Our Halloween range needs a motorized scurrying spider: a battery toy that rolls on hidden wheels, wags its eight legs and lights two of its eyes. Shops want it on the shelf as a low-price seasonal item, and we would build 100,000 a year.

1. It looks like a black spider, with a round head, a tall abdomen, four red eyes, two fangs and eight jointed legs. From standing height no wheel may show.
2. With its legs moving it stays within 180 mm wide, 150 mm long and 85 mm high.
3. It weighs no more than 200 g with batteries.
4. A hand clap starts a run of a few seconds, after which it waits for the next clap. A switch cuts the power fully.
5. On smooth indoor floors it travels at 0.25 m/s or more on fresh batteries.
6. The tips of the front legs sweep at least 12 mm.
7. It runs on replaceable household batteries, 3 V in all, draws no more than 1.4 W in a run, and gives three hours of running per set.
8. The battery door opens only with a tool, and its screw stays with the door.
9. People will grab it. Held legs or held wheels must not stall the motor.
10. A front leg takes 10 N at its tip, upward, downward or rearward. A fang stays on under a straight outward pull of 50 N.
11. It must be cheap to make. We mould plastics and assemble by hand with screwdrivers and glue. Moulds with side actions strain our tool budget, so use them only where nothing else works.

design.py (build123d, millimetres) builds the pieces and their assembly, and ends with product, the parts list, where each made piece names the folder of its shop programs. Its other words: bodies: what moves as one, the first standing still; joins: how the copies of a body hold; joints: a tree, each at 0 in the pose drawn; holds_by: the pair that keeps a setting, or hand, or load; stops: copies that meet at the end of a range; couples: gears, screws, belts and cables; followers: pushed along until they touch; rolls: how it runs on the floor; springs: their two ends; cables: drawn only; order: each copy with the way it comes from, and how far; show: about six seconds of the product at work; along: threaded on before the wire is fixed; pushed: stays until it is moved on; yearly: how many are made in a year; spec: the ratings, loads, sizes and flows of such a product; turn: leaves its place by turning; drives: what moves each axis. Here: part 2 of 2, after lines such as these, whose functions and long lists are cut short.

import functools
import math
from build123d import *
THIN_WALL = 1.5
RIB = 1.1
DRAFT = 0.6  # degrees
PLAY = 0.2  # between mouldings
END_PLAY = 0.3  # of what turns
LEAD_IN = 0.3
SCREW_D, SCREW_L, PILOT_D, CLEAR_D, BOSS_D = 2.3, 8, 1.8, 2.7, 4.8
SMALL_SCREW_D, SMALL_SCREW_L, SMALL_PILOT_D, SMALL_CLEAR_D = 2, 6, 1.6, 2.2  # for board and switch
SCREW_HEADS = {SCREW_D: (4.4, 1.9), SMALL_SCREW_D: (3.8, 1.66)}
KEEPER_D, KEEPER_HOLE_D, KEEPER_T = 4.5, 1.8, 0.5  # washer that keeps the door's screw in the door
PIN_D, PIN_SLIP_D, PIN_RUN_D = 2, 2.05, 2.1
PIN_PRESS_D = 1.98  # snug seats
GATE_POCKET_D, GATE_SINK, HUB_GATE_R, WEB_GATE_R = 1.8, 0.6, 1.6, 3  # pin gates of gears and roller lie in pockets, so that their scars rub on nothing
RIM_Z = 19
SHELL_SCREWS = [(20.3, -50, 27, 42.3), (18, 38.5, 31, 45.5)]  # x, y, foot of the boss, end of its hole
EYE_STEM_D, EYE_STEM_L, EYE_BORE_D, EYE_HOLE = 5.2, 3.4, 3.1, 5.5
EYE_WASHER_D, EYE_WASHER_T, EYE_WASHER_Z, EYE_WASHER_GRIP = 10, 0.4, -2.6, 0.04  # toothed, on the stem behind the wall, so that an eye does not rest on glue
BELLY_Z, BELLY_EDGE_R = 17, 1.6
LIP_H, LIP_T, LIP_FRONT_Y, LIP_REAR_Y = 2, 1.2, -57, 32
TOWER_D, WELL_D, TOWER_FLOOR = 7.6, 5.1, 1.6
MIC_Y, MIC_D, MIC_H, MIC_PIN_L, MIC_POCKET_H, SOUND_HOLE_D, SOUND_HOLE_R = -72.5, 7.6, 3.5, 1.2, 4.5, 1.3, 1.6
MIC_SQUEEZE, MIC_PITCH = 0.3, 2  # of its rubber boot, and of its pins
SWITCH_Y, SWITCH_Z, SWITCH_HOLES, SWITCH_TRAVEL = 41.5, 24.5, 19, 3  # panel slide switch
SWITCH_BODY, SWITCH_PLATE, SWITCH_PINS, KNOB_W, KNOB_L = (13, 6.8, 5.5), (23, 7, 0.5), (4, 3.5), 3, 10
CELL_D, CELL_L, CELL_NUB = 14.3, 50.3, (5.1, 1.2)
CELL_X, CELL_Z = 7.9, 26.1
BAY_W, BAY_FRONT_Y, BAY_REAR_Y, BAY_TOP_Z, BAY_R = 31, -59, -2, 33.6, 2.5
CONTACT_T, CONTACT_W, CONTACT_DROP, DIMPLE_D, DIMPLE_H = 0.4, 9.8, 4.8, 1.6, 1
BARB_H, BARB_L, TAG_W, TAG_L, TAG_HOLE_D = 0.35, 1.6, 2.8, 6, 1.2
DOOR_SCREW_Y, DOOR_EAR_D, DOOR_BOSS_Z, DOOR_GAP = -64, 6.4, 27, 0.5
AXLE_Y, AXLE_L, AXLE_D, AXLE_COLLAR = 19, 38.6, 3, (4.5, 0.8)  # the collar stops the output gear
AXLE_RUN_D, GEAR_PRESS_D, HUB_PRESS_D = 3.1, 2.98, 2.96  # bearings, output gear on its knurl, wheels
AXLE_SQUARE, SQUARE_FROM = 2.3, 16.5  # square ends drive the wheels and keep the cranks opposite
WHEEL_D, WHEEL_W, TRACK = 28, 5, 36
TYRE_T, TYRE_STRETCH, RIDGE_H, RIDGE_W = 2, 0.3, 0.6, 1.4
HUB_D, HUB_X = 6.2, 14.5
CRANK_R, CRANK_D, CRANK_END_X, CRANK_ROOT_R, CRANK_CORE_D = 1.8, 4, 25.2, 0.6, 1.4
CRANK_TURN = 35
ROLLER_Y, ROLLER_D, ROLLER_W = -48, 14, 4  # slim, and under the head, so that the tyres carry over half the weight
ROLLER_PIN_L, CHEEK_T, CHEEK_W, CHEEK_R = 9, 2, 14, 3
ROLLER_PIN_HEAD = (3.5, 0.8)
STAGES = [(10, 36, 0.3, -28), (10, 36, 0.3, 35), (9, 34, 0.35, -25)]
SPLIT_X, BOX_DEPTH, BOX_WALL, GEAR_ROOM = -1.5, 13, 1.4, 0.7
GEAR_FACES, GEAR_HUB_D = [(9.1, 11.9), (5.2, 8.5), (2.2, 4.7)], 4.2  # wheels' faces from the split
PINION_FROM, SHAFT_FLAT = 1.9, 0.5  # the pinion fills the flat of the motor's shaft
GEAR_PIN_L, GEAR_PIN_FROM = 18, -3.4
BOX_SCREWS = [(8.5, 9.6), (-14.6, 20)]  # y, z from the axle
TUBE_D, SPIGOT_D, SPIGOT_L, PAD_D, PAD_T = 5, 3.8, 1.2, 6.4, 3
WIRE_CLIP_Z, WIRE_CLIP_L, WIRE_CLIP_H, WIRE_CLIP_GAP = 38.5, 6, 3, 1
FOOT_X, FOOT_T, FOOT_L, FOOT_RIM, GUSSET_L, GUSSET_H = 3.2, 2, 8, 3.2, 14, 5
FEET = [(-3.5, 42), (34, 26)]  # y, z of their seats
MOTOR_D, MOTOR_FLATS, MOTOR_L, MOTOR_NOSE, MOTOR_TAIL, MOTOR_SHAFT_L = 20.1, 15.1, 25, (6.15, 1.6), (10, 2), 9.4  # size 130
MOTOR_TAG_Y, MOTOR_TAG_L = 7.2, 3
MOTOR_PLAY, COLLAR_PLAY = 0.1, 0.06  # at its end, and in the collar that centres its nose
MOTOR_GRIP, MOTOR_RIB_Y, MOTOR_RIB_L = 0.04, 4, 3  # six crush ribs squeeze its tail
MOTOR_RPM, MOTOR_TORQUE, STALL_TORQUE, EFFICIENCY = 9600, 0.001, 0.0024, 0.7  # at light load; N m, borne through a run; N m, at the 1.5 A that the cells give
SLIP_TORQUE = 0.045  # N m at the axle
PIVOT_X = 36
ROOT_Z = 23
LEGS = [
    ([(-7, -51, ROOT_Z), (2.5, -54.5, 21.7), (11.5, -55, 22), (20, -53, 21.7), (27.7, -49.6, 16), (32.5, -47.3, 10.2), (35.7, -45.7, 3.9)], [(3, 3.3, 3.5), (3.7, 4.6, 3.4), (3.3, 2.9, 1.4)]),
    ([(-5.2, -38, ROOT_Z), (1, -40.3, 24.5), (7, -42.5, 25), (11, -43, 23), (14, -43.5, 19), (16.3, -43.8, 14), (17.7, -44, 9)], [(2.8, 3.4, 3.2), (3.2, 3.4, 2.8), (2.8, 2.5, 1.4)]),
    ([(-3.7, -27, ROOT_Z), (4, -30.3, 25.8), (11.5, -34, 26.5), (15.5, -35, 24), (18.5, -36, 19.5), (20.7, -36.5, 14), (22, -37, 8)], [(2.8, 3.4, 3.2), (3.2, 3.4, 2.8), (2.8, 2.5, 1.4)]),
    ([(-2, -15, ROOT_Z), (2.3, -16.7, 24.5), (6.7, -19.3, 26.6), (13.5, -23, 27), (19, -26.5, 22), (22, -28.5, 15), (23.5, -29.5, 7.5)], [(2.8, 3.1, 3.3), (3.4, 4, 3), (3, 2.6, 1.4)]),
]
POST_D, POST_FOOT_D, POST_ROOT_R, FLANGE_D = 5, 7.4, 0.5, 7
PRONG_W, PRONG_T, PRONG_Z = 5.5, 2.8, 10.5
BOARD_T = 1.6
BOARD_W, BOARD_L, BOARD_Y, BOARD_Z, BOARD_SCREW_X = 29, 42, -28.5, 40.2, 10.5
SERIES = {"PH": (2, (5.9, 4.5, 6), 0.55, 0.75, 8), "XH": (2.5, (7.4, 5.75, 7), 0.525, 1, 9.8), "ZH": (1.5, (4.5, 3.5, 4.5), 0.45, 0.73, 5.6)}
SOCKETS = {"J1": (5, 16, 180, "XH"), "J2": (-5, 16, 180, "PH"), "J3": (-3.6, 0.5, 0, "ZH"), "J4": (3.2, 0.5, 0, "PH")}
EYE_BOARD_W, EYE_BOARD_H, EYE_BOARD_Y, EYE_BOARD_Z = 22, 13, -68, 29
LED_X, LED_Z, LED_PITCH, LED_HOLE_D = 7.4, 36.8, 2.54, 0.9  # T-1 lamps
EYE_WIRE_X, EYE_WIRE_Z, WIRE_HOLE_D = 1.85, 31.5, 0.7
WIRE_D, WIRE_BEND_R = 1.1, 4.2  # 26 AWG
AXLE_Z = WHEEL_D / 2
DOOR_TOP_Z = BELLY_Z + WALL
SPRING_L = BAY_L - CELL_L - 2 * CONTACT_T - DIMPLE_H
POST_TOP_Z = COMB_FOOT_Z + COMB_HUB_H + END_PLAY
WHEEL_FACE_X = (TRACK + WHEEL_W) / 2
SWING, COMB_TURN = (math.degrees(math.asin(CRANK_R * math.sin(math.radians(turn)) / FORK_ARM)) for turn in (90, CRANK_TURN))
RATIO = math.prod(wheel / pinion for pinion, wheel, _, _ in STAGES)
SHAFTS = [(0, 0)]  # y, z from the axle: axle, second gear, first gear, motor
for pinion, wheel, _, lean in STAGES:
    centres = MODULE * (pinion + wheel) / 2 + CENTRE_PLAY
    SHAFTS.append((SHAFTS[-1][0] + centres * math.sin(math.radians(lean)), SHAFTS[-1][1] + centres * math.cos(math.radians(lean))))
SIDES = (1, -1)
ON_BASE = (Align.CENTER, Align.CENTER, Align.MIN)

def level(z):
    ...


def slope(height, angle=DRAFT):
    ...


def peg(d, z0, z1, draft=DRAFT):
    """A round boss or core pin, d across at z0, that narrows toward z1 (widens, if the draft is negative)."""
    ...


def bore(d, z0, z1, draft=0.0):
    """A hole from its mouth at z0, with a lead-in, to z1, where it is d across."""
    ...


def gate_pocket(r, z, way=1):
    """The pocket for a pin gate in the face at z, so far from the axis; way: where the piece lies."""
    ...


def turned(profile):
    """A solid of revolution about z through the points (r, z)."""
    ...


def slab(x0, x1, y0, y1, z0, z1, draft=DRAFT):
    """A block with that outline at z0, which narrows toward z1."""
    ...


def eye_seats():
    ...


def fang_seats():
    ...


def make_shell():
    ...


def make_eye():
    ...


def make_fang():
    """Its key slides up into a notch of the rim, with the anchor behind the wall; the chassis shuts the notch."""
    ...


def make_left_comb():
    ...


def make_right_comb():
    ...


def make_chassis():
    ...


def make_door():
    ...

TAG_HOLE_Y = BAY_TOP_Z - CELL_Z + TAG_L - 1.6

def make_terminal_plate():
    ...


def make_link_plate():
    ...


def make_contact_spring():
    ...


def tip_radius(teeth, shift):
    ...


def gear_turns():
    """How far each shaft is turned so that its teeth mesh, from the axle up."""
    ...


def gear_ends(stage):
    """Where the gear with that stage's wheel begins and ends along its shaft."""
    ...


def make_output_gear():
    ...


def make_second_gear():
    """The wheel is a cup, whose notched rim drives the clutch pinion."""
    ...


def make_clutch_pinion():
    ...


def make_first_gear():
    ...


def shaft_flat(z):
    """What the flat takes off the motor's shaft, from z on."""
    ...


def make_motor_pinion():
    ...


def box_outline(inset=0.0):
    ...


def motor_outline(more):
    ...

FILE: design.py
def motor_ribs(floor):
    """Crush ribs at the bottom of the cup, two on each flat of the can and one on each round side, each with a lead-in."""
    with BuildPart() as part:
        for turn, along, reach in [(90 * side, y, MOTOR_FLATS / 2) for side in SIDES for y in (MOTOR_RIB_Y, -MOTOR_RIB_Y)] + [(turn, 0, MOTOR_D / 2) for turn in (0, 180)]:
            crest, wall = reach - MOTOR_GRIP, reach + 3 * PLAY
            with BuildSketch(Plane.XZ.rotated((0, 0, turn)).offset(along)):
                Polygon((crest, floor), (wall, floor), (wall, floor + 2 * MOTOR_RIB_L), (crest, floor + MOTOR_RIB_L), align=None)
            extrude(amount=RIB / 2, both=True)
    return part.part


def make_gearbox_case():
    floor, bearing, motor = -MOTOR_L - MOTOR_PLAY, -HUB_X + END_PLAY - SPLIT_X, Pos(*SHAFTS[3])
    with BuildPart() as part:
        extrude(box_outline(), -BOX_WALL, taper=2)
        extrude(motor * motor_outline(BOX_WALL + 2 * PLAY), floor - BOX_WALL, taper=DRAFT)
        fillet(part.edges().group_by(Axis.Z)[0], 1.5)
        add(peg(HUB_D, bearing, -BOX_WALL, -DRAFT))
        with Locations(*SHAFTS[1:3]):
            add(peg(TUBE_D, -BOX_WALL, GEAR_PIN_FROM - BOX_WALL))
        with Locations(*BOX_SCREWS):
            add(peg(PAD_D, 0, -PAD_T, 2))
            add(bore(SPIGOT_D + 0.1, 0, -SPIGOT_L), mode=Mode.SUBTRACT)
            add(peg(CLEAR_D, -SPIGOT_L, -PAD_T, 0), mode=Mode.SUBTRACT)
        with Locations(*SHAFTS[1:3]):
            add(bore(PIN_PRESS_D, 0, GEAR_PIN_FROM), mode=Mode.SUBTRACT)
        # The axle runs only in the outer end of its tube
        run = AXLE_RUN_D / 2
        add(turned([(0, bearing), (run, bearing), (run, bearing + AXLE_D), (run + PLAY, bearing + AXLE_D + 0.5), (run + 2 * PLAY, 0), (0, 0)]), mode=Mode.SUBTRACT)
        extrude(motor * motor_outline(2 * PLAY), floor, taper=DRAFT, mode=Mode.SUBTRACT)
        add(motor * motor_ribs(floor))
        with BuildSketch(level(floor)):
            with Locations(SHAFTS[3]):
                Circle((MOTOR_TAIL[0] + PLAY) / 2)
                SlotOverall(2 * MOTOR_TAG_Y + 3, 3.6)
        extrude(amount=-BOX_WALL, mode=Mode.SUBTRACT)
    return part.part


def make_gearbox_cover():
    top, bearing = BOX_DEPTH + BOX_WALL, HUB_X - END_PLAY - SPLIT_X
    with BuildPart() as part:
        extrude(box_outline(), top, taper=DRAFT)
        fillet(part.edges().group_by(Axis.Z)[-1], 1)
        # Feet, each with a gusset and a slot that is open along the pull
        for y, z in FEET:
            x, way = y - AXLE_Y, math.copysign(1, y - AXLE_Y)
            add(slab(SHAFTS[3][0], x + way * FOOT_RIM, z - AXLE_Z - 0.03, z - AXLE_Z + FOOT_T + 0.03, 0, FOOT_L, 0.5))
            with BuildSketch():
                toe = Vector(x + way * (FOOT_RIM - 1), z - AXLE_Z + FOOT_T - LEAD_IN)
                Polygon(*[toe, toe + Vector(-way * GUSSET_L, GUSSET_H), toe + Vector(-way * GUSSET_L, 0)][::int(way)], align=None)
            extrude(amount=BOX_WALL, dir=(0, 0, 1))
            with BuildSketch(Plane((x, z - AXLE_Z, FOOT_X - SPLIT_X + FOOT_L / 2), x_dir=(0, 0, 1), z_dir=(0, 1, 0))):
                SlotCenterToCenter(FOOT_L, CLEAR_D)
            extrude(amount=2 * FOOT_T, both=True, mode=Mode.SUBTRACT)
        extrude(box_outline(BOX_WALL), BOX_DEPTH, taper=DRAFT, mode=Mode.SUBTRACT)
        with Locations(*BOX_SCREWS):
            add(peg(TUBE_D, 0, BOX_DEPTH, -DRAFT))
            add(turned([(0, 0), (SPIGOT_D / 2, 0), (SPIGOT_D / 2, PLAY - SPIGOT_L), (SPIGOT_D / 2 - PLAY, -SPIGOT_L), (0, -SPIGOT_L)]))
            add(bore(PILOT_D - 0.2, -SPIGOT_L, BOX_DEPTH, 0.5), mode=Mode.SUBTRACT)
        add(peg(HUB_D, top, bearing))
        with Locations(*SHAFTS[1:3]):
            add(peg(TUBE_D, top, bearing))
        for side in SIDES:
            y = WIRE_CLIP_Z - AXLE_Z + side * (WIRE_CLIP_GAP + RIB) / 2
            add(slab(-WIRE_CLIP_L / 2, WIRE_CLIP_L / 2, y - RIB / 2, y + RIB / 2, top, top + WIRE_CLIP_H))  # holds the switch's leads clear of the wheel
        with Locations(SHAFTS[2]):
            add(peg(GEAR_HUB_D, gear_ends(2)[1] + PLAY, BOX_DEPTH, -DRAFT))
        add(bore(AXLE_RUN_D, BOX_DEPTH, bearing), mode=Mode.SUBTRACT)
        for shaft, mouth in ((SHAFTS[1], BOX_DEPTH), (SHAFTS[2], gear_ends(2)[1] + PLAY)):
            with Locations(shaft):
                add(bore(PIN_SLIP_D, mouth, GEAR_PIN_FROM + GEAR_PIN_L + 0.1), mode=Mode.SUBTRACT)
        # A collar, open only where the first gear passes, wraps three quarters of the motor's nose and keeps the motor in its cup;
        # a stud keeps the pinion on its shaft
        nose, passage = MOTOR_NOSE[0] + COLLAR_PLAY, 2 * (tip_radius(STAGES[2][1], -STAGES[2][2]) + END_PLAY)
        collar = peg(nose + 2 * RIB, 0, BOX_DEPTH, -DRAFT) - bore(nose - 2 * slope(BOX_DEPTH, 0.5), 0, BOX_DEPTH, 0.5)
        add(Pos(*SHAFTS[3]) * collar - Pos(*SHAFTS[2]) * peg(passage, 0, BOX_DEPTH, 0.5))
        with Locations(SHAFTS[3]):
            add(peg(PIN_D + 1, MOTOR_SHAFT_L + 2 * PLAY, BOX_DEPTH, -DRAFT))
    return part.part


# Axle, wheels and roller

def axle_profile():
    """As (r, z), with chamfered ends and a collar beside the output gear."""
    r, end, (collar_d, collar_l), seat = AXLE_D / 2, AXLE_L / 2, AXLE_COLLAR, SPLIT_X + GEAR_FACES[0][1]
    collar = [(r, seat), (collar_d / 2, seat), (collar_d / 2, seat + collar_l - PLAY), (collar_d / 2 - PLAY, seat + collar_l), (r, seat + collar_l)]
    return [(0, -end), (r - 2 * PLAY, -end), (r, 2 * PLAY - end), *collar, (r, end - 2 * PLAY), (r - 2 * PLAY, end), (0, end)]


def make_axle():
    with BuildPart() as part:
        with BuildSketch(Plane.XZ):
            Polygon(*axle_profile(), align=None)
        revolve(axis=Axis.Z)
        for side in SIDES:
            with BuildSketch(level(side * SQUARE_FROM)):
                Circle(AXLE_D)
                Rectangle(AXLE_SQUARE, AXLE_SQUARE, mode=Mode.SUBTRACT)
            extrude(amount=side * AXLE_L, mode=Mode.SUBTRACT)
    return part.part


def roller_pin_profile():
    """As (r, z), from the point to the top of the head."""
    r, (head_d, head_h) = PIN_D / 2, ROLLER_PIN_HEAD
    return [(0, -ROLLER_PIN_L), (r - PLAY, -ROLLER_PIN_L), (r, PLAY - ROLLER_PIN_L), (r, 0), (head_d / 2, 0), (head_d / 2, head_h - PLAY), (head_d / 2 - PLAY, head_h), (0, head_h)]


def make_roller_pin():
    with BuildPart() as part:
        with BuildSketch(Plane.XZ):
            Polygon(*roller_pin_profile(), align=None)
        revolve(axis=Axis.Z)
    return part.part


def rim_profile(less=0.0):
    """The wheel's rim with the ridge that keeps the tyre on, as (r, z) from its middle plane."""
    seat = WHEEL_D / 2 - TYRE_T - less
    half = [(seat + RIDGE_H, RIDGE_W / 4), (seat, RIDGE_W / 2), (seat, WHEEL_W / 2)]
    return [(r, -z) for r, z in half[::-1]] + half


def make_wheel():
    """z points outward from the wheel's middle plane, and the crank lies on +y."""
    inside, face, hub_end = WHEEL_D / 2 - TYRE_T - THIN_WALL, WHEEL_FACE_X - TRACK / 2, HUB_X - TRACK / 2
    with BuildPart() as part:
        with BuildSketch(Plane.XZ):
            Polygon((0, hub_end), (HUB_D / 2, hub_end), (HUB_D / 2 + 0.1, face - THIN_WALL), (inside, face - THIN_WALL), (inside + 0.1, -WHEEL_W / 2), *rim_profile(), (0, face), align=None)
        revolve(axis=Axis.Z)
        with Locations((0, CRANK_R)):
            end = CRANK_END_X - TRACK / 2
            add(turned([(0, face), (CRANK_D / 2, face), (CRANK_D / 2, end - LEAD_IN), (CRANK_D / 2 - LEAD_IN, end), (0, end)]))
            fillet(part.edges().filter_by_position(Axis.Z, face, face).sort_by(SortBy.LENGTH)[0], CRANK_ROOT_R)
            add(peg(CRANK_CORE_D, end, face + CRANK_ROOT_R), mode=Mode.SUBTRACT)
        add(bore(HUB_PRESS_D, hub_end, SQUARE_FROM + LEAD_IN - TRACK / 2), mode=Mode.SUBTRACT)
        with BuildSketch(level(hub_end)):
            Circle(HUB_PRESS_D / 2)
            Rectangle(AXLE_SQUARE, AXLE_SQUARE, mode=Mode.INTERSECT)
        extrude(amount=AXLE_L / 2 - HUB_X, mode=Mode.SUBTRACT)
    return part.part


def make_tyre():
    with BuildPart() as part:
        with BuildSketch(Plane.XZ) as section:
            Polygon((WHEEL_D / 2, -WHEEL_W / 2), (WHEEL_D / 2, WHEEL_W / 2), *rim_profile(TYRE_STRETCH)[::-1], align=None)
            fillet(section.vertices().group_by(Axis.X)[-1], 1)
        revolve(axis=Axis.Z)
    return part.part


def make_roller():
    r, half, hub = ROLLER_D / 2, ROLLER_W / 2, GEAR_HUB_D / 2 + 0.2
    side = [(r - slope(half), half - LEAD_IN), (r - LEAD_IN, half), (r - THIN_WALL, half), (r - THIN_WALL - 0.1, THIN_WALL / 2), (hub + 0.1, THIN_WALL / 2), (hub, half + END_PLAY), (PIN_RUN_D / 2 + PLAY, half + END_PLAY), (PIN_RUN_D / 2, half)]
    with BuildPart() as part:
        with BuildSketch(Plane.XZ):
            Polygon((r, 0), *side, *[(x, -z) for x, z in side[::-1]], align=None)
        revolve(axis=Axis.Z)
        add(gate_pocket(HUB_GATE_R, half + END_PLAY, -1), mode=Mode.SUBTRACT)
    return part.part


# Boards

def socket_place(name):
    x, y, turn, _ = SOCKETS[name]
    return Pos(x, y, BOARD_T) * Rot(0, 0, turn)


def make_control_board():
    with BuildPart() as part:
        with BuildSketch():
            RectangleRounded(BOARD_W, BOARD_L, 2)
            with GridLocations(2 * BOARD_SCREW_X, 0, 2, 1):
                Circle(SMALL_CLEAR_D / 2, mode=Mode.SUBTRACT)
            for x, y, _, series in SOCKETS.values():
                pitch, _, _, hole, _ = SERIES[series]
                with Locations((x, y)), GridLocations(pitch, 0, 2, 1):
                    Circle(hole / 2, mode=Mode.SUBTRACT)
        extrude(amount=BOARD_T)
    return part.part


def eye_board_outline():
    """From the middle of its lower edge; the upper corners are cut off to clear the head."""
    side = [(EYE_BOARD_W / 2, 0), (EYE_BOARD_W / 2, EYE_BOARD_H - 2), (EYE_BOARD_W / 2 - 2, EYE_BOARD_H)]
    return side + [(-x, y) for x, y in side[::-1]]


def make_eye_board():
    with BuildPart() as part:
        with BuildSketch():
            Polygon(*eye_board_outline(), align=None)
            with Locations((LED_X, LED_Z - EYE_BOARD_Z), (-LED_X, LED_Z - EYE_BOARD_Z)), GridLocations(LED_PITCH, 0, 2, 1):
                Circle(LED_HOLE_D / 2, mode=Mode.SUBTRACT)
            with Locations((EYE_WIRE_X, EYE_WIRE_Z - EYE_BOARD_Z), (-EYE_WIRE_X, EYE_WIRE_Z - EYE_BOARD_Z)):
                Circle(WIRE_HOLE_D / 2, mode=Mode.SUBTRACT)
        extrude(amount=BOARD_T)
    return part.part


# Bought parts

def make_screw(d, length, flange=False):
    r, head_r, head_h, flange_t = d / 2, SCREW_HEADS[d][0] / 2, SCREW_HEADS[d][1], 0.6 * flange
    underside = [(FLANGE_D / 2, 0), (FLANGE_D / 2, flange_t)] * flange
    with BuildPart() as part:
        with BuildSketch(Plane.XZ):
            with BuildLine():
                Polyline((0, head_h), (0, -length), (0.25, -length), (r, 0.8 * d - length), (r, 0), *underside, (head_r, flange_t), (head_r, 0.58 * head_h))
                TangentArc((0, head_h), (head_r, 0.58 * head_h), tangent=(1, 0))
            make_face()
        revolve(axis=Axis.Z)
        for turn in (0, 90):
            with Locations(Rot(0, 0, turn)):
                add(Solid.make_loft([Pos(0, 0, z) * Wire.make_rect(w, 0.5) for z, w in ((0.6, 0.7), (2, 2.6))]), mode=Mode.SUBTRACT)
    return part.part


def make_retaining_washer():
    with BuildPart() as part:
        with BuildSketch():
            Circle(KEEPER_D / 2)
            Circle(KEEPER_HOLE_D / 2, mode=Mode.SUBTRACT)
        extrude(amount=KEEPER_T)
    return part.part


def make_eye_washer():
    with BuildPart() as part:
        with BuildSketch():
            Circle(EYE_WASHER_D / 2)
            Circle((EYE_STEM_D - EYE_WASHER_GRIP) / 2, mode=Mode.SUBTRACT)
        extrude(amount=EYE_WASHER_T)
    return part.part


def make_gear_pin():
    with BuildPart() as part:
        Cylinder(PIN_D / 2, GEAR_PIN_L, align=ON_BASE)
        chamfer(part.edges().filter_by(GeomType.CIRCLE), PLAY)
    return part.part


def make_motor():
    with BuildPart() as part:
        extrude(motor_outline(0), -MOTOR_L)
        add(peg(MOTOR_NOSE[0], 0, MOTOR_NOSE[1], 0))
        add(peg(MOTOR_TAIL[0], -MOTOR_L, -MOTOR_L - MOTOR_TAIL[1], 0))
        with Locations((MOTOR_TAG_Y, 0, -MOTOR_L - MOTOR_TAG_L), (-MOTOR_TAG_Y, 0, -MOTOR_L - MOTOR_TAG_L)):
            Box(0.4, 2, MOTOR_TAG_L, align=ON_BASE)
        add(peg(PIN_D + 0.06, MOTOR_NOSE[1], -MOTOR_L, 0), mode=Mode.SUBTRACT)
    return part.part


def make_motor_rotor():
    with BuildPart() as part:
        add(peg(PIN_D, 0.1 - MOTOR_L, MOTOR_SHAFT_L, 0))
        chamfer(part.edges().group_by(Axis.Z)[-1], PLAY)
        add(shaft_flat(PINION_FROM), mode=Mode.SUBTRACT)
    return part.part


def make_cell():
    with BuildPart() as part:
        Cylinder(CELL_D / 2, CELL_L - CELL_NUB[1], align=ON_BASE)
        chamfer(part.edges().filter_by(GeomType.CIRCLE), 0.4)
        Cylinder(CELL_NUB[0] / 2, CELL_L, align=ON_BASE)
    return part.part


def make_switch():
    """Its plate lies on z = 0, the knob below and the pins above."""
    with BuildPart() as part:
        Box(*SWITCH_PLATE, align=ON_BASE)
        Box(*SWITCH_BODY, align=ON_BASE)
        with Locations((0, 0, SWITCH_BODY[2])), GridLocations(SWITCH_PINS[0], 0, 3, 1):
            Box(0.5, 1.5, SWITCH_PINS[1], align=ON_BASE)
        with GridLocations(SWITCH_HOLES, 0, 2, 1):
            Cylinder(SMALL_CLEAR_D / 2, 2, mode=Mode.SUBTRACT)
        Box(KNOB_W + SWITCH_TRAVEL + 0.04, KNOB_W + 0.1, 1, align=ON_BASE, mode=Mode.SUBTRACT)
        with Locations((0, 0, 1)):
            Box(KNOB_W + SWITCH_TRAVEL + 2.2, KNOB_W + 1.1, 2.1, align=ON_BASE, mode=Mode.SUBTRACT)
    return part.part


def make_switch_slider():
    with BuildPart() as part:
        with Locations((0, 0, 1.05)):
            Box(KNOB_W + 2, KNOB_W + 1, 2, align=ON_BASE)
        with Locations((0, 0, -KNOB_L)):
            Box(KNOB_W, KNOB_W, KNOB_L + 2, align=ON_BASE)
    return part.part


def make_microphone():
    """A 6 mm electret capsule in its rubber boot, facing down, with two solder pins."""
    with BuildPart() as part:
        Cylinder(MIC_D / 2, MIC_H, align=ON_BASE)
        Cylinder(MIC_D / 2 - 1.3, 0.6, align=ON_BASE, mode=Mode.SUBTRACT)
        with Locations((0, 0, MIC_H)), GridLocations(MIC_PITCH, 0, 2, 1):
            Cylinder(0.3, MIC_PIN_L, align=ON_BASE)
    return part.part


def make_led():
    with BuildPart() as part:
        Cylinder(1.5, 5.2, align=ON_BASE)
        fillet(part.edges().group_by(Axis.Z)[-1], 1.4)
        Cylinder(1.9, 1, align=ON_BASE)
        with Locations((0, 0, -4)), GridLocations(LED_PITCH, 0, 2, 1):
            Box(0.5, 0.5, 4, align=ON_BASE)
    return part.part


def make_socket(series="PH"):
    pitch, (w, d, h), offset, _, _ = SERIES[series]
    with BuildPart() as part:
        with Locations((0, -offset)):
            Box(w, d, h, align=ON_BASE)
        with Locations((0, -offset, 1.5)):
            Box(w - 1.1, d - 1.1, h, align=ON_BASE, mode=Mode.SUBTRACT)
        with Locations((0, d / 2 - offset, 1.5)):
            Box(1.2, 2, h, align=ON_BASE, mode=Mode.SUBTRACT)  # keyway
        with Locations((0, 0, -3.4)), GridLocations(pitch, 0, 2, 1):
            Box(0.5, 0.5, 3.4, align=ON_BASE)
    return part.part


def make_plug(series="PH"):
    _, (w, d, _), offset, _, top = SERIES[series]
    with BuildPart() as part:
        with Locations((0, -offset, 1.5)):
            Box(w - 1.08, d - 1.08, top - 1.5, align=ON_BASE)
        with Locations((0, -offset, top - 1)):
            Box(w, d, 1, align=ON_BASE)
        with Locations((0, d / 2 - offset - 0.5, 1.5)):
            Box(1, 1, top - 1.5, align=ON_BASE)  # key
    return part.part


# Places

def along_x(x, y, z, way=1):
    """A place whose z points along +x or -x, and whose y points up or down with it."""
    return Plane((x, y, z), x_dir=(0, 1, 0), z_dir=(way, 0, 0)).location


def along_y(x, y, z, way):
    """A place whose z points along +y or -y, and whose y points up."""
    return Plane((x, y, z), x_dir=(-way, 0, 0), z_dir=(0, way, 0)).location


UPSIDE_DOWN = Rot(180, 0, 0)
GEARBOX = along_x(SPLIT_X, AXLE_Y, AXLE_Z)
ON_SHAFT = [GEARBOX * Pos(*shaft) for shaft in SHAFTS]
MESHED = [place * Rot(0, 0, turn) for place, turn in zip(ON_SHAFT, gear_turns())]
WHEELS = [along_x(side * TRACK / 2, AXLE_Y, AXLE_Z, side) * Rot(0, 0, side * CRANK_TURN) for side in SIDES]
COMBS = [Pos(side * PIVOT_X, AXLE_Y) * Rot(0, 0, COMB_TURN) for side in SIDES]
BOARD = Pos(0, BOARD_Y, BOARD_Z)
EYE_BOARD = along_y(0, EYE_BOARD_Y + BOARD_T, EYE_BOARD_Z, -1)
SWITCH = Pos(0, SWITCH_Y, SWITCH_Z)
SPRINGS = [along_y(-CELL_X, BAY_FRONT_Y + CONTACT_T, CELL_Z, 1), along_y(CELL_X, BAY_REAR_Y - CONTACT_T, CELL_Z, -1)]

if __name__ == "__main__":
    eye, eye_washer, fang, wheel, tyre, cell = make_eye(), make_eye_washer(), make_fang(), make_wheel(), make_tyre(), make_cell()
    terminal, spring, led, socket, plug = make_terminal_plate(), make_contact_spring(), make_led(), make_socket(), make_plug()
    screw, small_screw, flange_screw, gear_pin = make_screw(SCREW_D, SCREW_L), make_screw(SMALL_SCREW_D, SMALL_SCREW_L), make_screw(SCREW_D, SCREW_L, flange=True), make_gear_pin()
    assembly = Compound(children=[
        Location() * make_chassis(),  # Chassis-1
        Location() * make_shell(),  # Shell-1
        *[seat * eye for seat in eye_seats()],  # Eye
        *[seat * Pos(0, 0, EYE_WASHER_Z) * eye_washer for seat in eye_seats()],  # Eye washer
        *[seat * fang for seat in fang_seats()],  # Fang
        COMBS[0] * make_left_comb(),  # Left leg comb-1
        COMBS[1] * make_right_comb(),  # Right leg comb-1
        *[Pos(side * PIVOT_X, AXLE_Y, POST_TOP_Z) * flange_screw for side in SIDES],  # Comb screw
        *[Pos(side * x, y, top - TOWER_FLOOR) * UPSIDE_DOWN * screw for x, y, top, _ in SHELL_SCREWS for side in SIDES],  # Screw
        *[GEARBOX * Pos(*at, -PAD_T) * UPSIDE_DOWN * screw for at in BOX_SCREWS],  # Screw
        *[Pos(FOOT_X, y, z + FOOT_T + 0.02) * screw for y, z in FEET],  # Screw
        Pos(0, DOOR_SCREW_Y, BELLY_Z) * UPSIDE_DOWN * screw,  # Screw-9
        Pos(0, DOOR_SCREW_Y, DOOR_TOP_Z) * make_retaining_washer(),  # Retaining washer-1
        *[BOARD * Pos(side * BOARD_SCREW_X, 0, BOARD_T) * small_screw for side in SIDES],  # Small screw
        *[SWITCH * Pos(side * SWITCH_HOLES / 2, 0, SWITCH_PLATE[2]) * small_screw for side in SIDES],  # Small screw
        GEARBOX * make_gearbox_case(),  # Gearbox case-1
        GEARBOX * make_gearbox_cover(),  # Gearbox cover-1
        ON_SHAFT[3] * make_motor(),  # Motor-1
        MESHED[3] * make_motor_rotor(),  # Motor rotor-1
        MESHED[3] * Pos(0, 0, PINION_FROM) * make_motor_pinion(),  # Motor pinion-1
        MESHED[2] * make_first_gear(),  # First gear-1
        MESHED[1] * make_second_gear(),  # Second gear-1
        MESHED[1] * make_clutch_pinion(),  # Clutch pinion-1
        MESHED[0] * make_output_gear(),  # Output gear-1
        *[place * Pos(0, 0, GEAR_PIN_FROM) * gear_pin for place in ON_SHAFT[1:3]],  # Gear pin
        MESHED[0] * Pos(0, 0, -SPLIT_X) * make_axle(),  # Axle-1
        *[place * wheel for place in WHEELS],  # Wheel
        *[place * tyre for place in WHEELS],  # Tyre
        Location() * make_door(),  # Battery door-1
        along_x(0, ROLLER_Y, ROLLER_D / 2) * make_roller(),  # Roller-1
        along_x(-ROLLER_PIN_L / 2, ROLLER_Y, ROLLER_D / 2, -1) * make_roller_pin(),  # Roller pin-1
        *[along_y(side * CELL_X, BAY_FRONT_Y, CELL_Z, 1) * terminal for side in SIDES],  # Terminal plate
        along_y(0, BAY_REAR_Y, CELL_Z, -1) * make_link_plate(),  # Link plate-1
        *[place * spring for place in SPRINGS],  # Contact spring
        *[place * Pos(0, 0, SPRING_L) * cell for place in SPRINGS],  # Cell
        SWITCH * make_switch(),  # Switch-1
        SWITCH * Pos(SWITCH_TRAVEL / 2, 0) * make_switch_slider(),  # Switch slider-1
        Pos(0, MIC_Y, RIM_Z) * make_microphone(),  # Microphone-1
        BOARD * make_control_board(),  # Control board-1
        *[BOARD * socket_place(name) * socket for name in ("J2", "J4")],  # Socket
        *[BOARD * socket_place(name) * plug for name in ("J2", "J4")],  # Plug
        BOARD * socket_place("J1") * make_socket("XH"),  # Supply socket-1
        BOARD * socket_place("J1") * make_plug("XH"),  # Supply plug-1
        BOARD * socket_place("J3") * make_socket("ZH"),  # Microphone socket-1
        BOARD * socket_place("J3") * make_plug("ZH"),  # Microphone plug-1
        EYE_BOARD * make_eye_board(),  # Eye board-1
        *[EYE_BOARD * Pos(side * LED_X, LED_Z - EYE_BOARD_Z, BOARD_T) * led for side in SIDES],  # LED
    ])

# Product

def copies(name, *numbers):
    return [f"{name}-{n}" for n in numbers]


def hinge(name, at, axis, **more):
    return {"name": name, "type": "hinge", "on": "frame", "moves": name, "at": list(at), "axis": axis, **more}


def put(names, way, travel):
    return {"put": names if isinstance(names, list) else [names], "from": list(way), "travel": travel}


def made(folder, material, finish, **more):
    return {"folder": folder, "material": material, "finish": finish, **more}


def wire(colour, *points):
    """A lead through the points; at each it runs from the point before toward the point after."""
    points = [Vector(p) for p in points]
    ways = [((after - here).normalized() + (here - before).normalized()).normalized() for before, here, after in zip(points, points[1:], points[2:])]
    ways = [(points[1] - points[0]).normalized(), *ways, (points[-1] - points[-2]).normalized()]
    return {"d": WIRE_D, "finish": f"{colour} plastic", "through": [["frame", list(p), list(way)] for p, way in zip(points, ways)]}


def into_plug(name, pin, heading):
    """The bend over that pole of a plug, for a lead that comes from the heading (degrees from +x)."""
    _, _, turn, series = SOCKETS[name]
    pitch, _, _, _, top = SERIES[series]
    pole = BOARD * socket_place(name) * Pos((pin - 1.5) * pitch, 0, top) * Rot(0, 0, heading - turn)
    bend = [Pos(WIRE_BEND_R * (1 - math.cos(a)), 0, 0.5 + WIRE_BEND_R * math.sin(a)) for a in (k * math.pi / 6 for k in (3, 2, 1, 0))]
    return [(pole * step).position for step in bend] + [pole.position]


def from_tag(side):
    hole = Vector(side * CELL_X, BAY_FRONT_Y + CONTACT_T, CELL_Z + TAG_HOLE_Y - TAG_HOLE_D / 2)
    return hole, hole + Vector(0, 3, 0)


def into_switch(pin):
    tip = Vector(pin * SWITCH_PINS[0], SWITCH_Y, SWITCH_Z + SWITCH_BODY[2] + SWITCH_PINS[1])
    return tip + Vector(0, 0, 1), tip


def through_clip(layer):
    x = SPLIT_X + BOX_DEPTH + BOX_WALL + (layer + 0.6) * WIRE_D
    return [(x, AXLE_Y + k * WIRE_CLIP_L / 2, WIRE_CLIP_Z) for k in (-4, -2, 2, 3)]


def microphone_lead(colour, pin, x):
    start = Vector((pin - 1.5) * MIC_PITCH, MIC_Y, RIM_Z + MIC_H + MIC_PIN_L)
    return wire(colour, start, start + Vector(0, 0, 0.3), (start.X, -69.3, 27.4), (start.X - 0.5, -65.5, 28.2), (x + 1.5, -62.2, 31.5), (x + 0.5, -61.7, 35), (x, -58.5, 41), (x, -50, 46), (x, -41, 48), *into_plug("J3", pin, -90))


def eye_lead(colour, pin, x):
    start = Vector((pin - 1.5) * 2 * EYE_WIRE_X, EYE_BOARD_Y + BOARD_T, EYE_WIRE_Z)
    return wire(colour, start, start + Vector(0, 0.4, 0), (start.X * 0.8 + 0.3, -62.6, 34.2), (x - 0.6, -59.5, 41), (x, -50, 46.3), (x, -41.5, 48.2), *into_plug("J4", pin, -90))


MOTOR_TAGS = [(ON_SHAFT[3] * Pos(side * MOTOR_TAG_Y, 0, 0.6 - MOTOR_L - MOTOR_TAG_L)).position for side in (-1, 1)]
X, Y, Z = [1, 0, 0], [0, 1, 0], [0, 0, 1]
BACK_X, BACK_Y, DOWN = [-1, 0, 0], [0, -1, 0], [0, 0, -1]
BLACK = "#151515 plastic"
COMB_RANGE = [round(side * SWING - COMB_TURN, 1) for side in (-1, 1)]
MOTOR, SLIDE_SWITCH = "130 brushed DC motor 3 V 1.7 W with flatted shaft, 12300 rpm free, 3.5 mN m stalled", "panel slide switch SPDT 2 A 30 V DC, holes 19 apart"
SOCKET_COPIES, PLUG_COPIES = ([*copies(kind.title(), 1, 2), f"Supply {kind}-1", f"Microphone {kind}-1"] for kind in ("socket", "plug"))
TAPPING_THREAD = {"male": True, "d": SCREW_D, "pitch": -1, "from": [0, 0, 0], "to": [0, 0, -SCREW_L]}

product = {
    "name": "Motorized scurrying spider",
    "yearly": 100000,
    "pieces": {
        "Chassis": made("chassis", "ABS", BLACK),
        "Shell": made("shell", "ABS", BLACK),
        "Eye": made("eye", "PC", "#e8202a plastic"),  # the red is translucent, so that the lamps shine through
        "Fang": made("fang", "ABS", BLACK),
        "Left leg comb": made("left_comb", "PP", BLACK),
        "Right leg comb": made("right_comb", "PP", BLACK),
        "Gearbox case": made("gearbox_case", "acetal (POM)", BLACK),
        "Gearbox cover": made("gearbox_cover", "acetal (POM)", BLACK),
        "Motor pinion": made("motor_pinion", "acetal (POM)", "white plastic"),
        "First gear": made("first_gear", "PA6", "ivory plastic"),
        "Second gear": made("second_gear", "acetal (POM)", "white plastic"),
        "Clutch pinion": made("clutch_pinion", "acetal (POM)", "white plastic"),
        "Output gear": made("output_gear", "PA6", "ivory plastic"),
        "Axle": made("axle", "cold-heading steel C10C", "nickel"),
        "Wheel": made("wheel", "acetal (POM)", BLACK),
        "Tyre": made("tyre", "TPE", "black rubber"),
        "Battery door": made("door", "ABS", BLACK),
        "Roller": made("roller", "acetal (POM)", BLACK),
        "Roller pin": made("roller_pin", "cold-heading steel C10C", "nickel"),
        "Terminal plate": made("terminal_plate", "steel DC01", "nickel"),
        "Link plate": made("link_plate", "steel DC01", "nickel"),
        "Contact spring": made("contact_spring", "spring steel", "nickel"),
        "Control board": made("control_board", "FR4", "green"),
        "Eye board": made("eye_board", "FR4", "green"),
        "Screw": {"bought": f"TAPPING {SCREW_D}x{SCREW_L}"},
        "Small screw": {"bought": f"TAPPING {SMALL_SCREW_D}x{SMALL_SCREW_L}"},
        "Retaining washer": {"bought": f"nylon retaining washer for a {SCREW_D} screw", "material": "PA6", "finish": "white plastic", "grams": 0.01},
        "Eye washer": {"bought": f"toothed push-on washer for a {EYE_STEM_D} stem, {EYE_WASHER_D} wide", "material": "spring steel", "finish": "zinc steel", "grams": 0.18},
        "Comb screw": {"bought": f"washer-head tapping screw {SCREW_D} x {SCREW_L}", "material": "steel", "finish": "blackened steel", "grams": 0.5, "threads": [TAPPING_THREAD]},
        "Gear pin": {"bought": f"ISO2338 {PIN_D}x{GEAR_PIN_L}"},
        "Motor": {"bought": MOTOR, "material": "steel", "finish": "zinc steel", "grams": 17},
        "Motor rotor": {"bought": MOTOR, "material": "steel", "finish": "steel", "grams": 0.8},
        "Cell": {"bought": "CELL AA", "grams": 23},
        "Switch": {"bought": SLIDE_SWITCH, "material": "steel", "finish": "zinc steel", "grams": 1.6},
        "Switch slider": {"bought": SLIDE_SWITCH, "material": "acetal (POM)", "finish": BLACK, "grams": 0.2},
        "Microphone": {"bought": "electret microphone 6 mm in rubber boot, 3 V 0.5 mA", "material": "rubber", "finish": "black rubber", "grams": 0.4},
        "LED": {"bought": "LED 3", "finish": "red"},
        "Socket": {"bought": "JST B2B-PH-K-S socket, 2 poles, 2 A", "material": "PA6", "finish": "white plastic", "grams": 0.15},
        "Plug": {"bought": "JST PHR-2 keyed plug, 2 poles, 2 A", "material": "PA6", "finish": "white plastic", "grams": 0.1},
        "Supply socket": {"bought": "JST B2B-XH-A socket, 2 poles, 3 A", "material": "PA6", "finish": "white plastic", "grams": 0.25},
        "Supply plug": {"bought": "JST XHP-2 keyed plug, 2 poles, 3 A", "material": "PA6", "finish": "white plastic", "grams": 0.2},
        "Microphone socket": {"bought": "JST B2B-ZR socket, 2 poles, 1 A", "material": "PA6", "finish": "white plastic", "grams": 0.08},

        "Microphone plug": {"bought": "JST ZHR-2 keyed plug, 2 poles, 1 A", "material": "PA6", "finish": "white plastic", "grams": 0.05},
    },
    "bodies": {
        "frame": ["Chassis-1"],
        "axle": ["Axle-1", "Output gear-1", *copies("Wheel", 1, 2), *copies("Tyre", 1, 2)],
        "second gear": ["Second gear-1", "Clutch pinion-1"],  # they turn as one until the clutch slips
        "first gear": ["First gear-1"],
        "rotor": ["Motor rotor-1", "Motor pinion-1"],
        "left legs": ["Left leg comb-1"],
        "right legs": ["Right leg comb-1"],
        "roller": ["Roller-1"],
        "switch": ["Switch slider-1"],
    },
    "joins": [
        *[[name, "Shell-1", "glue"] for name in [*copies("Eye", 1, 2, 3, 4), *copies("Fang", 1, 2)]],
        *[[f"Eye washer-{n}", f"Eye-{n}", "press"] for n in (1, 2, 3, 4)],  # its teeth bite into the stem
        ["Eye board-1", "Chassis-1", "glue"],
        *[[name, "Eye board-1", "solder"] for name in copies("LED", 1, 2)],
        *[[name, "Control board-1", "solder"] for name in SOCKET_COPIES],
        *[[plug, socket, "press"] for plug, socket in zip(PLUG_COPIES, SOCKET_COPIES)],  # a friction lock that pulls apart by hand
        *[[name, "Chassis-1", "press"] for name in [*copies("Terminal plate", 1, 2), "Link plate-1", "Microphone-1"]],
        ["Contact spring-1", "Terminal plate-2", "solder"],
        ["Contact spring-2", "Link plate-1", "solder"],
        *[[name, "Gearbox case-1", "press"] for name in copies("Gear pin", 1, 2)],  # only snug; case and cover shut them in
        ["Motor-1", "Gearbox case-1", "press"],
        ["Motor pinion-1", "Motor rotor-1", "press"],  # only snug; the flat drives it and the cover's stud keeps it on
        *[[name, "Axle-1", "press"] for name in ["Output gear-1", *copies("Wheel", 1, 2)]],  # the slots of the pan also keep the wheels on
        *[[f"Tyre-{n}", f"Wheel-{n}", "press"] for n in (1, 2)],  # stretched over the rim's ridge
        ["Roller pin-1", "Battery door-1", "press"],
    ],
    "joints": [
        *[hinge(name, place.position, X) for name, place in zip(("axle", "second gear", "first gear", "rotor"), ON_SHAFT)],
        hinge("left legs", (PIVOT_X, AXLE_Y, ROOT_Z), Z, range=COMB_RANGE),
        hinge("right legs", (-PIVOT_X, AXLE_Y, ROOT_Z), Z, range=COMB_RANGE),
        hinge("roller", (0, ROLLER_Y, ROLLER_D / 2), X),
        {"name": "switch", "type": "slide", "on": "frame", "moves": "switch", "at": list(SWITCH.position), "axis": X, "range": [-SWITCH_TRAVEL, 0], "holds_by": ["Switch-1", "Switch slider-1"]},
    ],
    "stops": [{"joint": "switch", "at": at, "between": ["Switch slider-1", "Switch-1"]} for at in (-SWITCH_TRAVEL, 0)],
    "couples": [
        {"follows": "second gear", "drive": "axle", "ratio": -STAGES[0][1] / STAGES[0][0], "between": ["Clutch pinion-1", "Output gear-1"]},
        {"follows": "first gear", "drive": "second gear", "ratio": -STAGES[1][1] / STAGES[1][0], "between": ["First gear-1", "Second gear-1"]},
        {"follows": "rotor", "drive": "first gear", "ratio": -STAGES[2][1] / STAGES[2][0], "between": ["Motor pinion-1", "First gear-1"]},
    ],
    "followers": [
        {"joint": "left legs", "between": ["Left leg comb-1", "Wheel-1"], "pushed": True},
        {"joint": "right legs", "between": ["Right leg comb-1", "Wheel-2"], "pushed": True},
    ],
    "springs": [{"copy": f"Contact spring-{n}", "from": ["frame", list(place.position)], "to": ["frame", list((place * Pos(0, 0, SPRING_L)).position)]} for n, place in enumerate(SPRINGS, 1)],
    "drives": [{"joint": "axle", "by": ["Motor-1", "Motor rotor-1"], "rated": MOTOR_TORQUE * RATIO * EFFICIENCY, "peak": min(STALL_TORQUE * RATIO * EFFICIENCY, SLIP_TORQUE), "speed": MOTOR_RPM / RATIO * 6}],
    "rolls": {"along": BACK_Y, "wheels": [["axle", "Tyre-1"], ["axle", "Tyre-2"], ["roller", "Roller-1"]], "driven_by": "axle"},
    # Electrics. One rail: 3 V from two AA cells, up to 0.45 A running, 1 A while the clutch slips, and 1.5 A as the motor starts.
    #   plus terminal -> slide switch (2 A) -> J1.1 -> resettable fuse; minus terminal -> J1.2 (26 AWG, JST XH, 3 A)
    #   motor: J2 (JST PH, 2 A), switched by the MOSFET Q3 (AO3400A, 5.7 A), with a flyback diode
    #   microphone: J3 (JST ZH), into the amplifier Q1 and the detector Q4, which starts the timer U1 for five seconds
    #   eyes: J4 (JST PH), beside the motor on Q3, 100 ohms to each LED
    #   There is no brake, encoder or stop button: the timer ends a run, and the switch cuts everything.
    #   Motor, microphone, switch and eye board come with their leads and plugs on; the two cell tags are soldered in place.
    #   All leads stay on the chassis, between its fences: none goes to the shell.
    "cables": [
        wire("red", *from_tag(1), (12, -50, 37), (14, -38, 37), (14.2, -8, 37), *through_clip(1), (13.2, 33.5, 40.5), (7, 39.5, 42), (1.7, 41.5, 39.8), *into_switch(0)),
        wire("red", *into_plug("J1", 1, 45)[::-1], (13, -5.5, 53), (13.7, -1.5, 44.5), *through_clip(0), (12.6, 33, 38.8), (9, 37.8, 39.5), (5.1, 40.4, 38.2), *into_switch(1)),
        wire("black", *from_tag(-1), (-9, -52, 42), (-9.5, -44, 46.3), (-9, -32, 50), (-5, -21.5, 55.5), *into_plug("J1", 2, 225)),
        wire("orange", *into_plug("J2", 2, 120)[::-1], (-12, -1, 54.5), (-17, 5.5, 54), (-26, 4.6, 51), (-29.4, 5.6, 47.2), MOTOR_TAGS[0] + Vector(0, 0, 1)),
        wire("blue", *into_plug("J2", 1, 100)[::-1], (-8, 2, 55.5), (-17, 9, 55), (-26.5, 13, 54), (-29.6, 18.5, 50.8), MOTOR_TAGS[1] + Vector(0, -0.8, 4), MOTOR_TAGS[1] + Vector(0, 0, 1)),
        microphone_lead("white", 1, -4.6),
        microphone_lead("grey", 2, -2.8),
        eye_lead("yellow", 1, 2.2),
        eye_lead("green", 2, 4.2),
    ],
    "order": [
        {"put": ["Chassis-1"]},
        put("Terminal plate-1", DOWN, 30),
        {"group": "minus contact", "steps": [{"put": ["Terminal plate-2"]}, put("Contact spring-1", Y, 10)]},
        put("@minus contact", DOWN, 30),
        {"group": "link contact", "steps": [{"put": ["Link plate-1"]}, put("Contact spring-2", BACK_Y, 10)]},
        put("@link contact", DOWN, 30),
        put(["Switch-1", "Switch slider-1"], Z, 30),
        put(copies("Small screw", 3, 4), Z, 20),
        put("Microphone-1", Z, 20),
        {"group": "motor", "steps": [{"put": ["Motor-1", "Motor rotor-1"]}, put("Motor pinion-1", X, 12)]},
        {"group": "axle", "steps": [{"put": ["Axle-1"]}, put("Output gear-1", BACK_X, 35)]},
        *[{"group": f"wheel {n}", "steps": [{"put": [f"Wheel-{n}"]}, put(f"Tyre-{n}", way, 12)]} for n, way in ((1, X), (2, BACK_X))],
        {"group": "drive", "steps": [
            {"put": ["Gearbox case-1"]},
            put(copies("Gear pin", 1, 2), X, 20),
            put("@motor", X, 45),
            put("First gear-1", X, 20),
            put("Second gear-1", X, 20),
            put("Clutch pinion-1", X, 20),
            put("@axle", X, 40),
            put("Gearbox cover-1", X, 25),
            put(copies("Screw", 5, 6), BACK_X, 40),
            put("@wheel 1", X, 15),
            put("@wheel 2", BACK_X, 25),
        ]},
        put("@drive", Z, 50),
        put(copies("Screw", 7, 8), Z, 40),
        {"group": "controls", "steps": [{"put": ["Control board-1"]}, put(SOCKET_COPIES, Z, 10)]},
        put("@controls", Z, 30),
        put(copies("Small screw", 1, 2), Z, 25),
        {"group": "eye lamps", "steps": [{"put": ["Eye board-1"]}, put(copies("LED", 1, 2), BACK_Y, 10)]},
        put("@eye lamps", Z, 20),
        put(PLUG_COPIES, Z, 15),
        put("Left leg comb-1", Z, 40),
        {"put": ["Right leg comb-1"], "path": [[0, 0, RIM_Z + LIP_H + PLAY - PRONG_Z], [-7, 14, 0], [-7, 0, 0], [0, 0, 45]]},
        put(copies("Comb screw", 1, 2), Z, 20),
        {"group": "top", "steps": [
            {"put": ["Shell-1"]},
            *[put(f"Eye-{n}", Plane(seat).z_dir, 12) for n, seat in enumerate(eye_seats(), 1)],
            *[put(f"Eye washer-{n}", -Plane(seat).z_dir, 12) for n, seat in enumerate(eye_seats(), 1)],
            *[put(f"Fang-{n}", -Plane(seat).y_dir, 12) for n, seat in enumerate(fang_seats(), 1)],
        ]},
        put("@top", Z, 50),
        put(copies("Screw", 1, 2, 3, 4), DOWN, 30),
        put(copies("Cell", 1, 2), DOWN, 25),
        put("Retaining washer-1", DOWN, 10),  # it is pushed onto the screw behind the door, and comes and goes with it
        {"group": "door", "steps": [{"put": ["Battery door-1"]}, put("Roller-1", DOWN, 15), put("Roller pin-1", BACK_X, 25)]},
        {"put": ["@door"], "turn": {"at": [0, BAY_REAR_Y + THIN_WALL, RIM_Z], "axis": X, "angle": 20}, "path": [[0, -2.2, -0.8], [0, 0, -25]]},
        put("Screw-9", DOWN, 15),
    ],
    "show": [
        {"move": {"switch": -SWITCH_TRAVEL}, "seconds": 0.3},
        {"move": {"switch": 0}, "seconds": 0.4},
        {"light": True, "seconds": 0.5},
        {"move": {"axle": 1800}, "seconds": 4.5, "steady": True},
        {"light": False, "seconds": 0.3},
    ],
    "spec": {
        "grams": 186,
        "volts": 3,
        "watts": 1.4,
        "run_hours": 3,
        "loads": [{"on": "Left leg comb-1", "newtons": 10, "way": way, "at": list((COMBS[0] * Pos(LEGS[0][0][-1])).position)} for way in (Z, DOWN, Y)] + [{"on": "Fang-1", "newtons": 50, "way": BACK_Y}],
    },
}
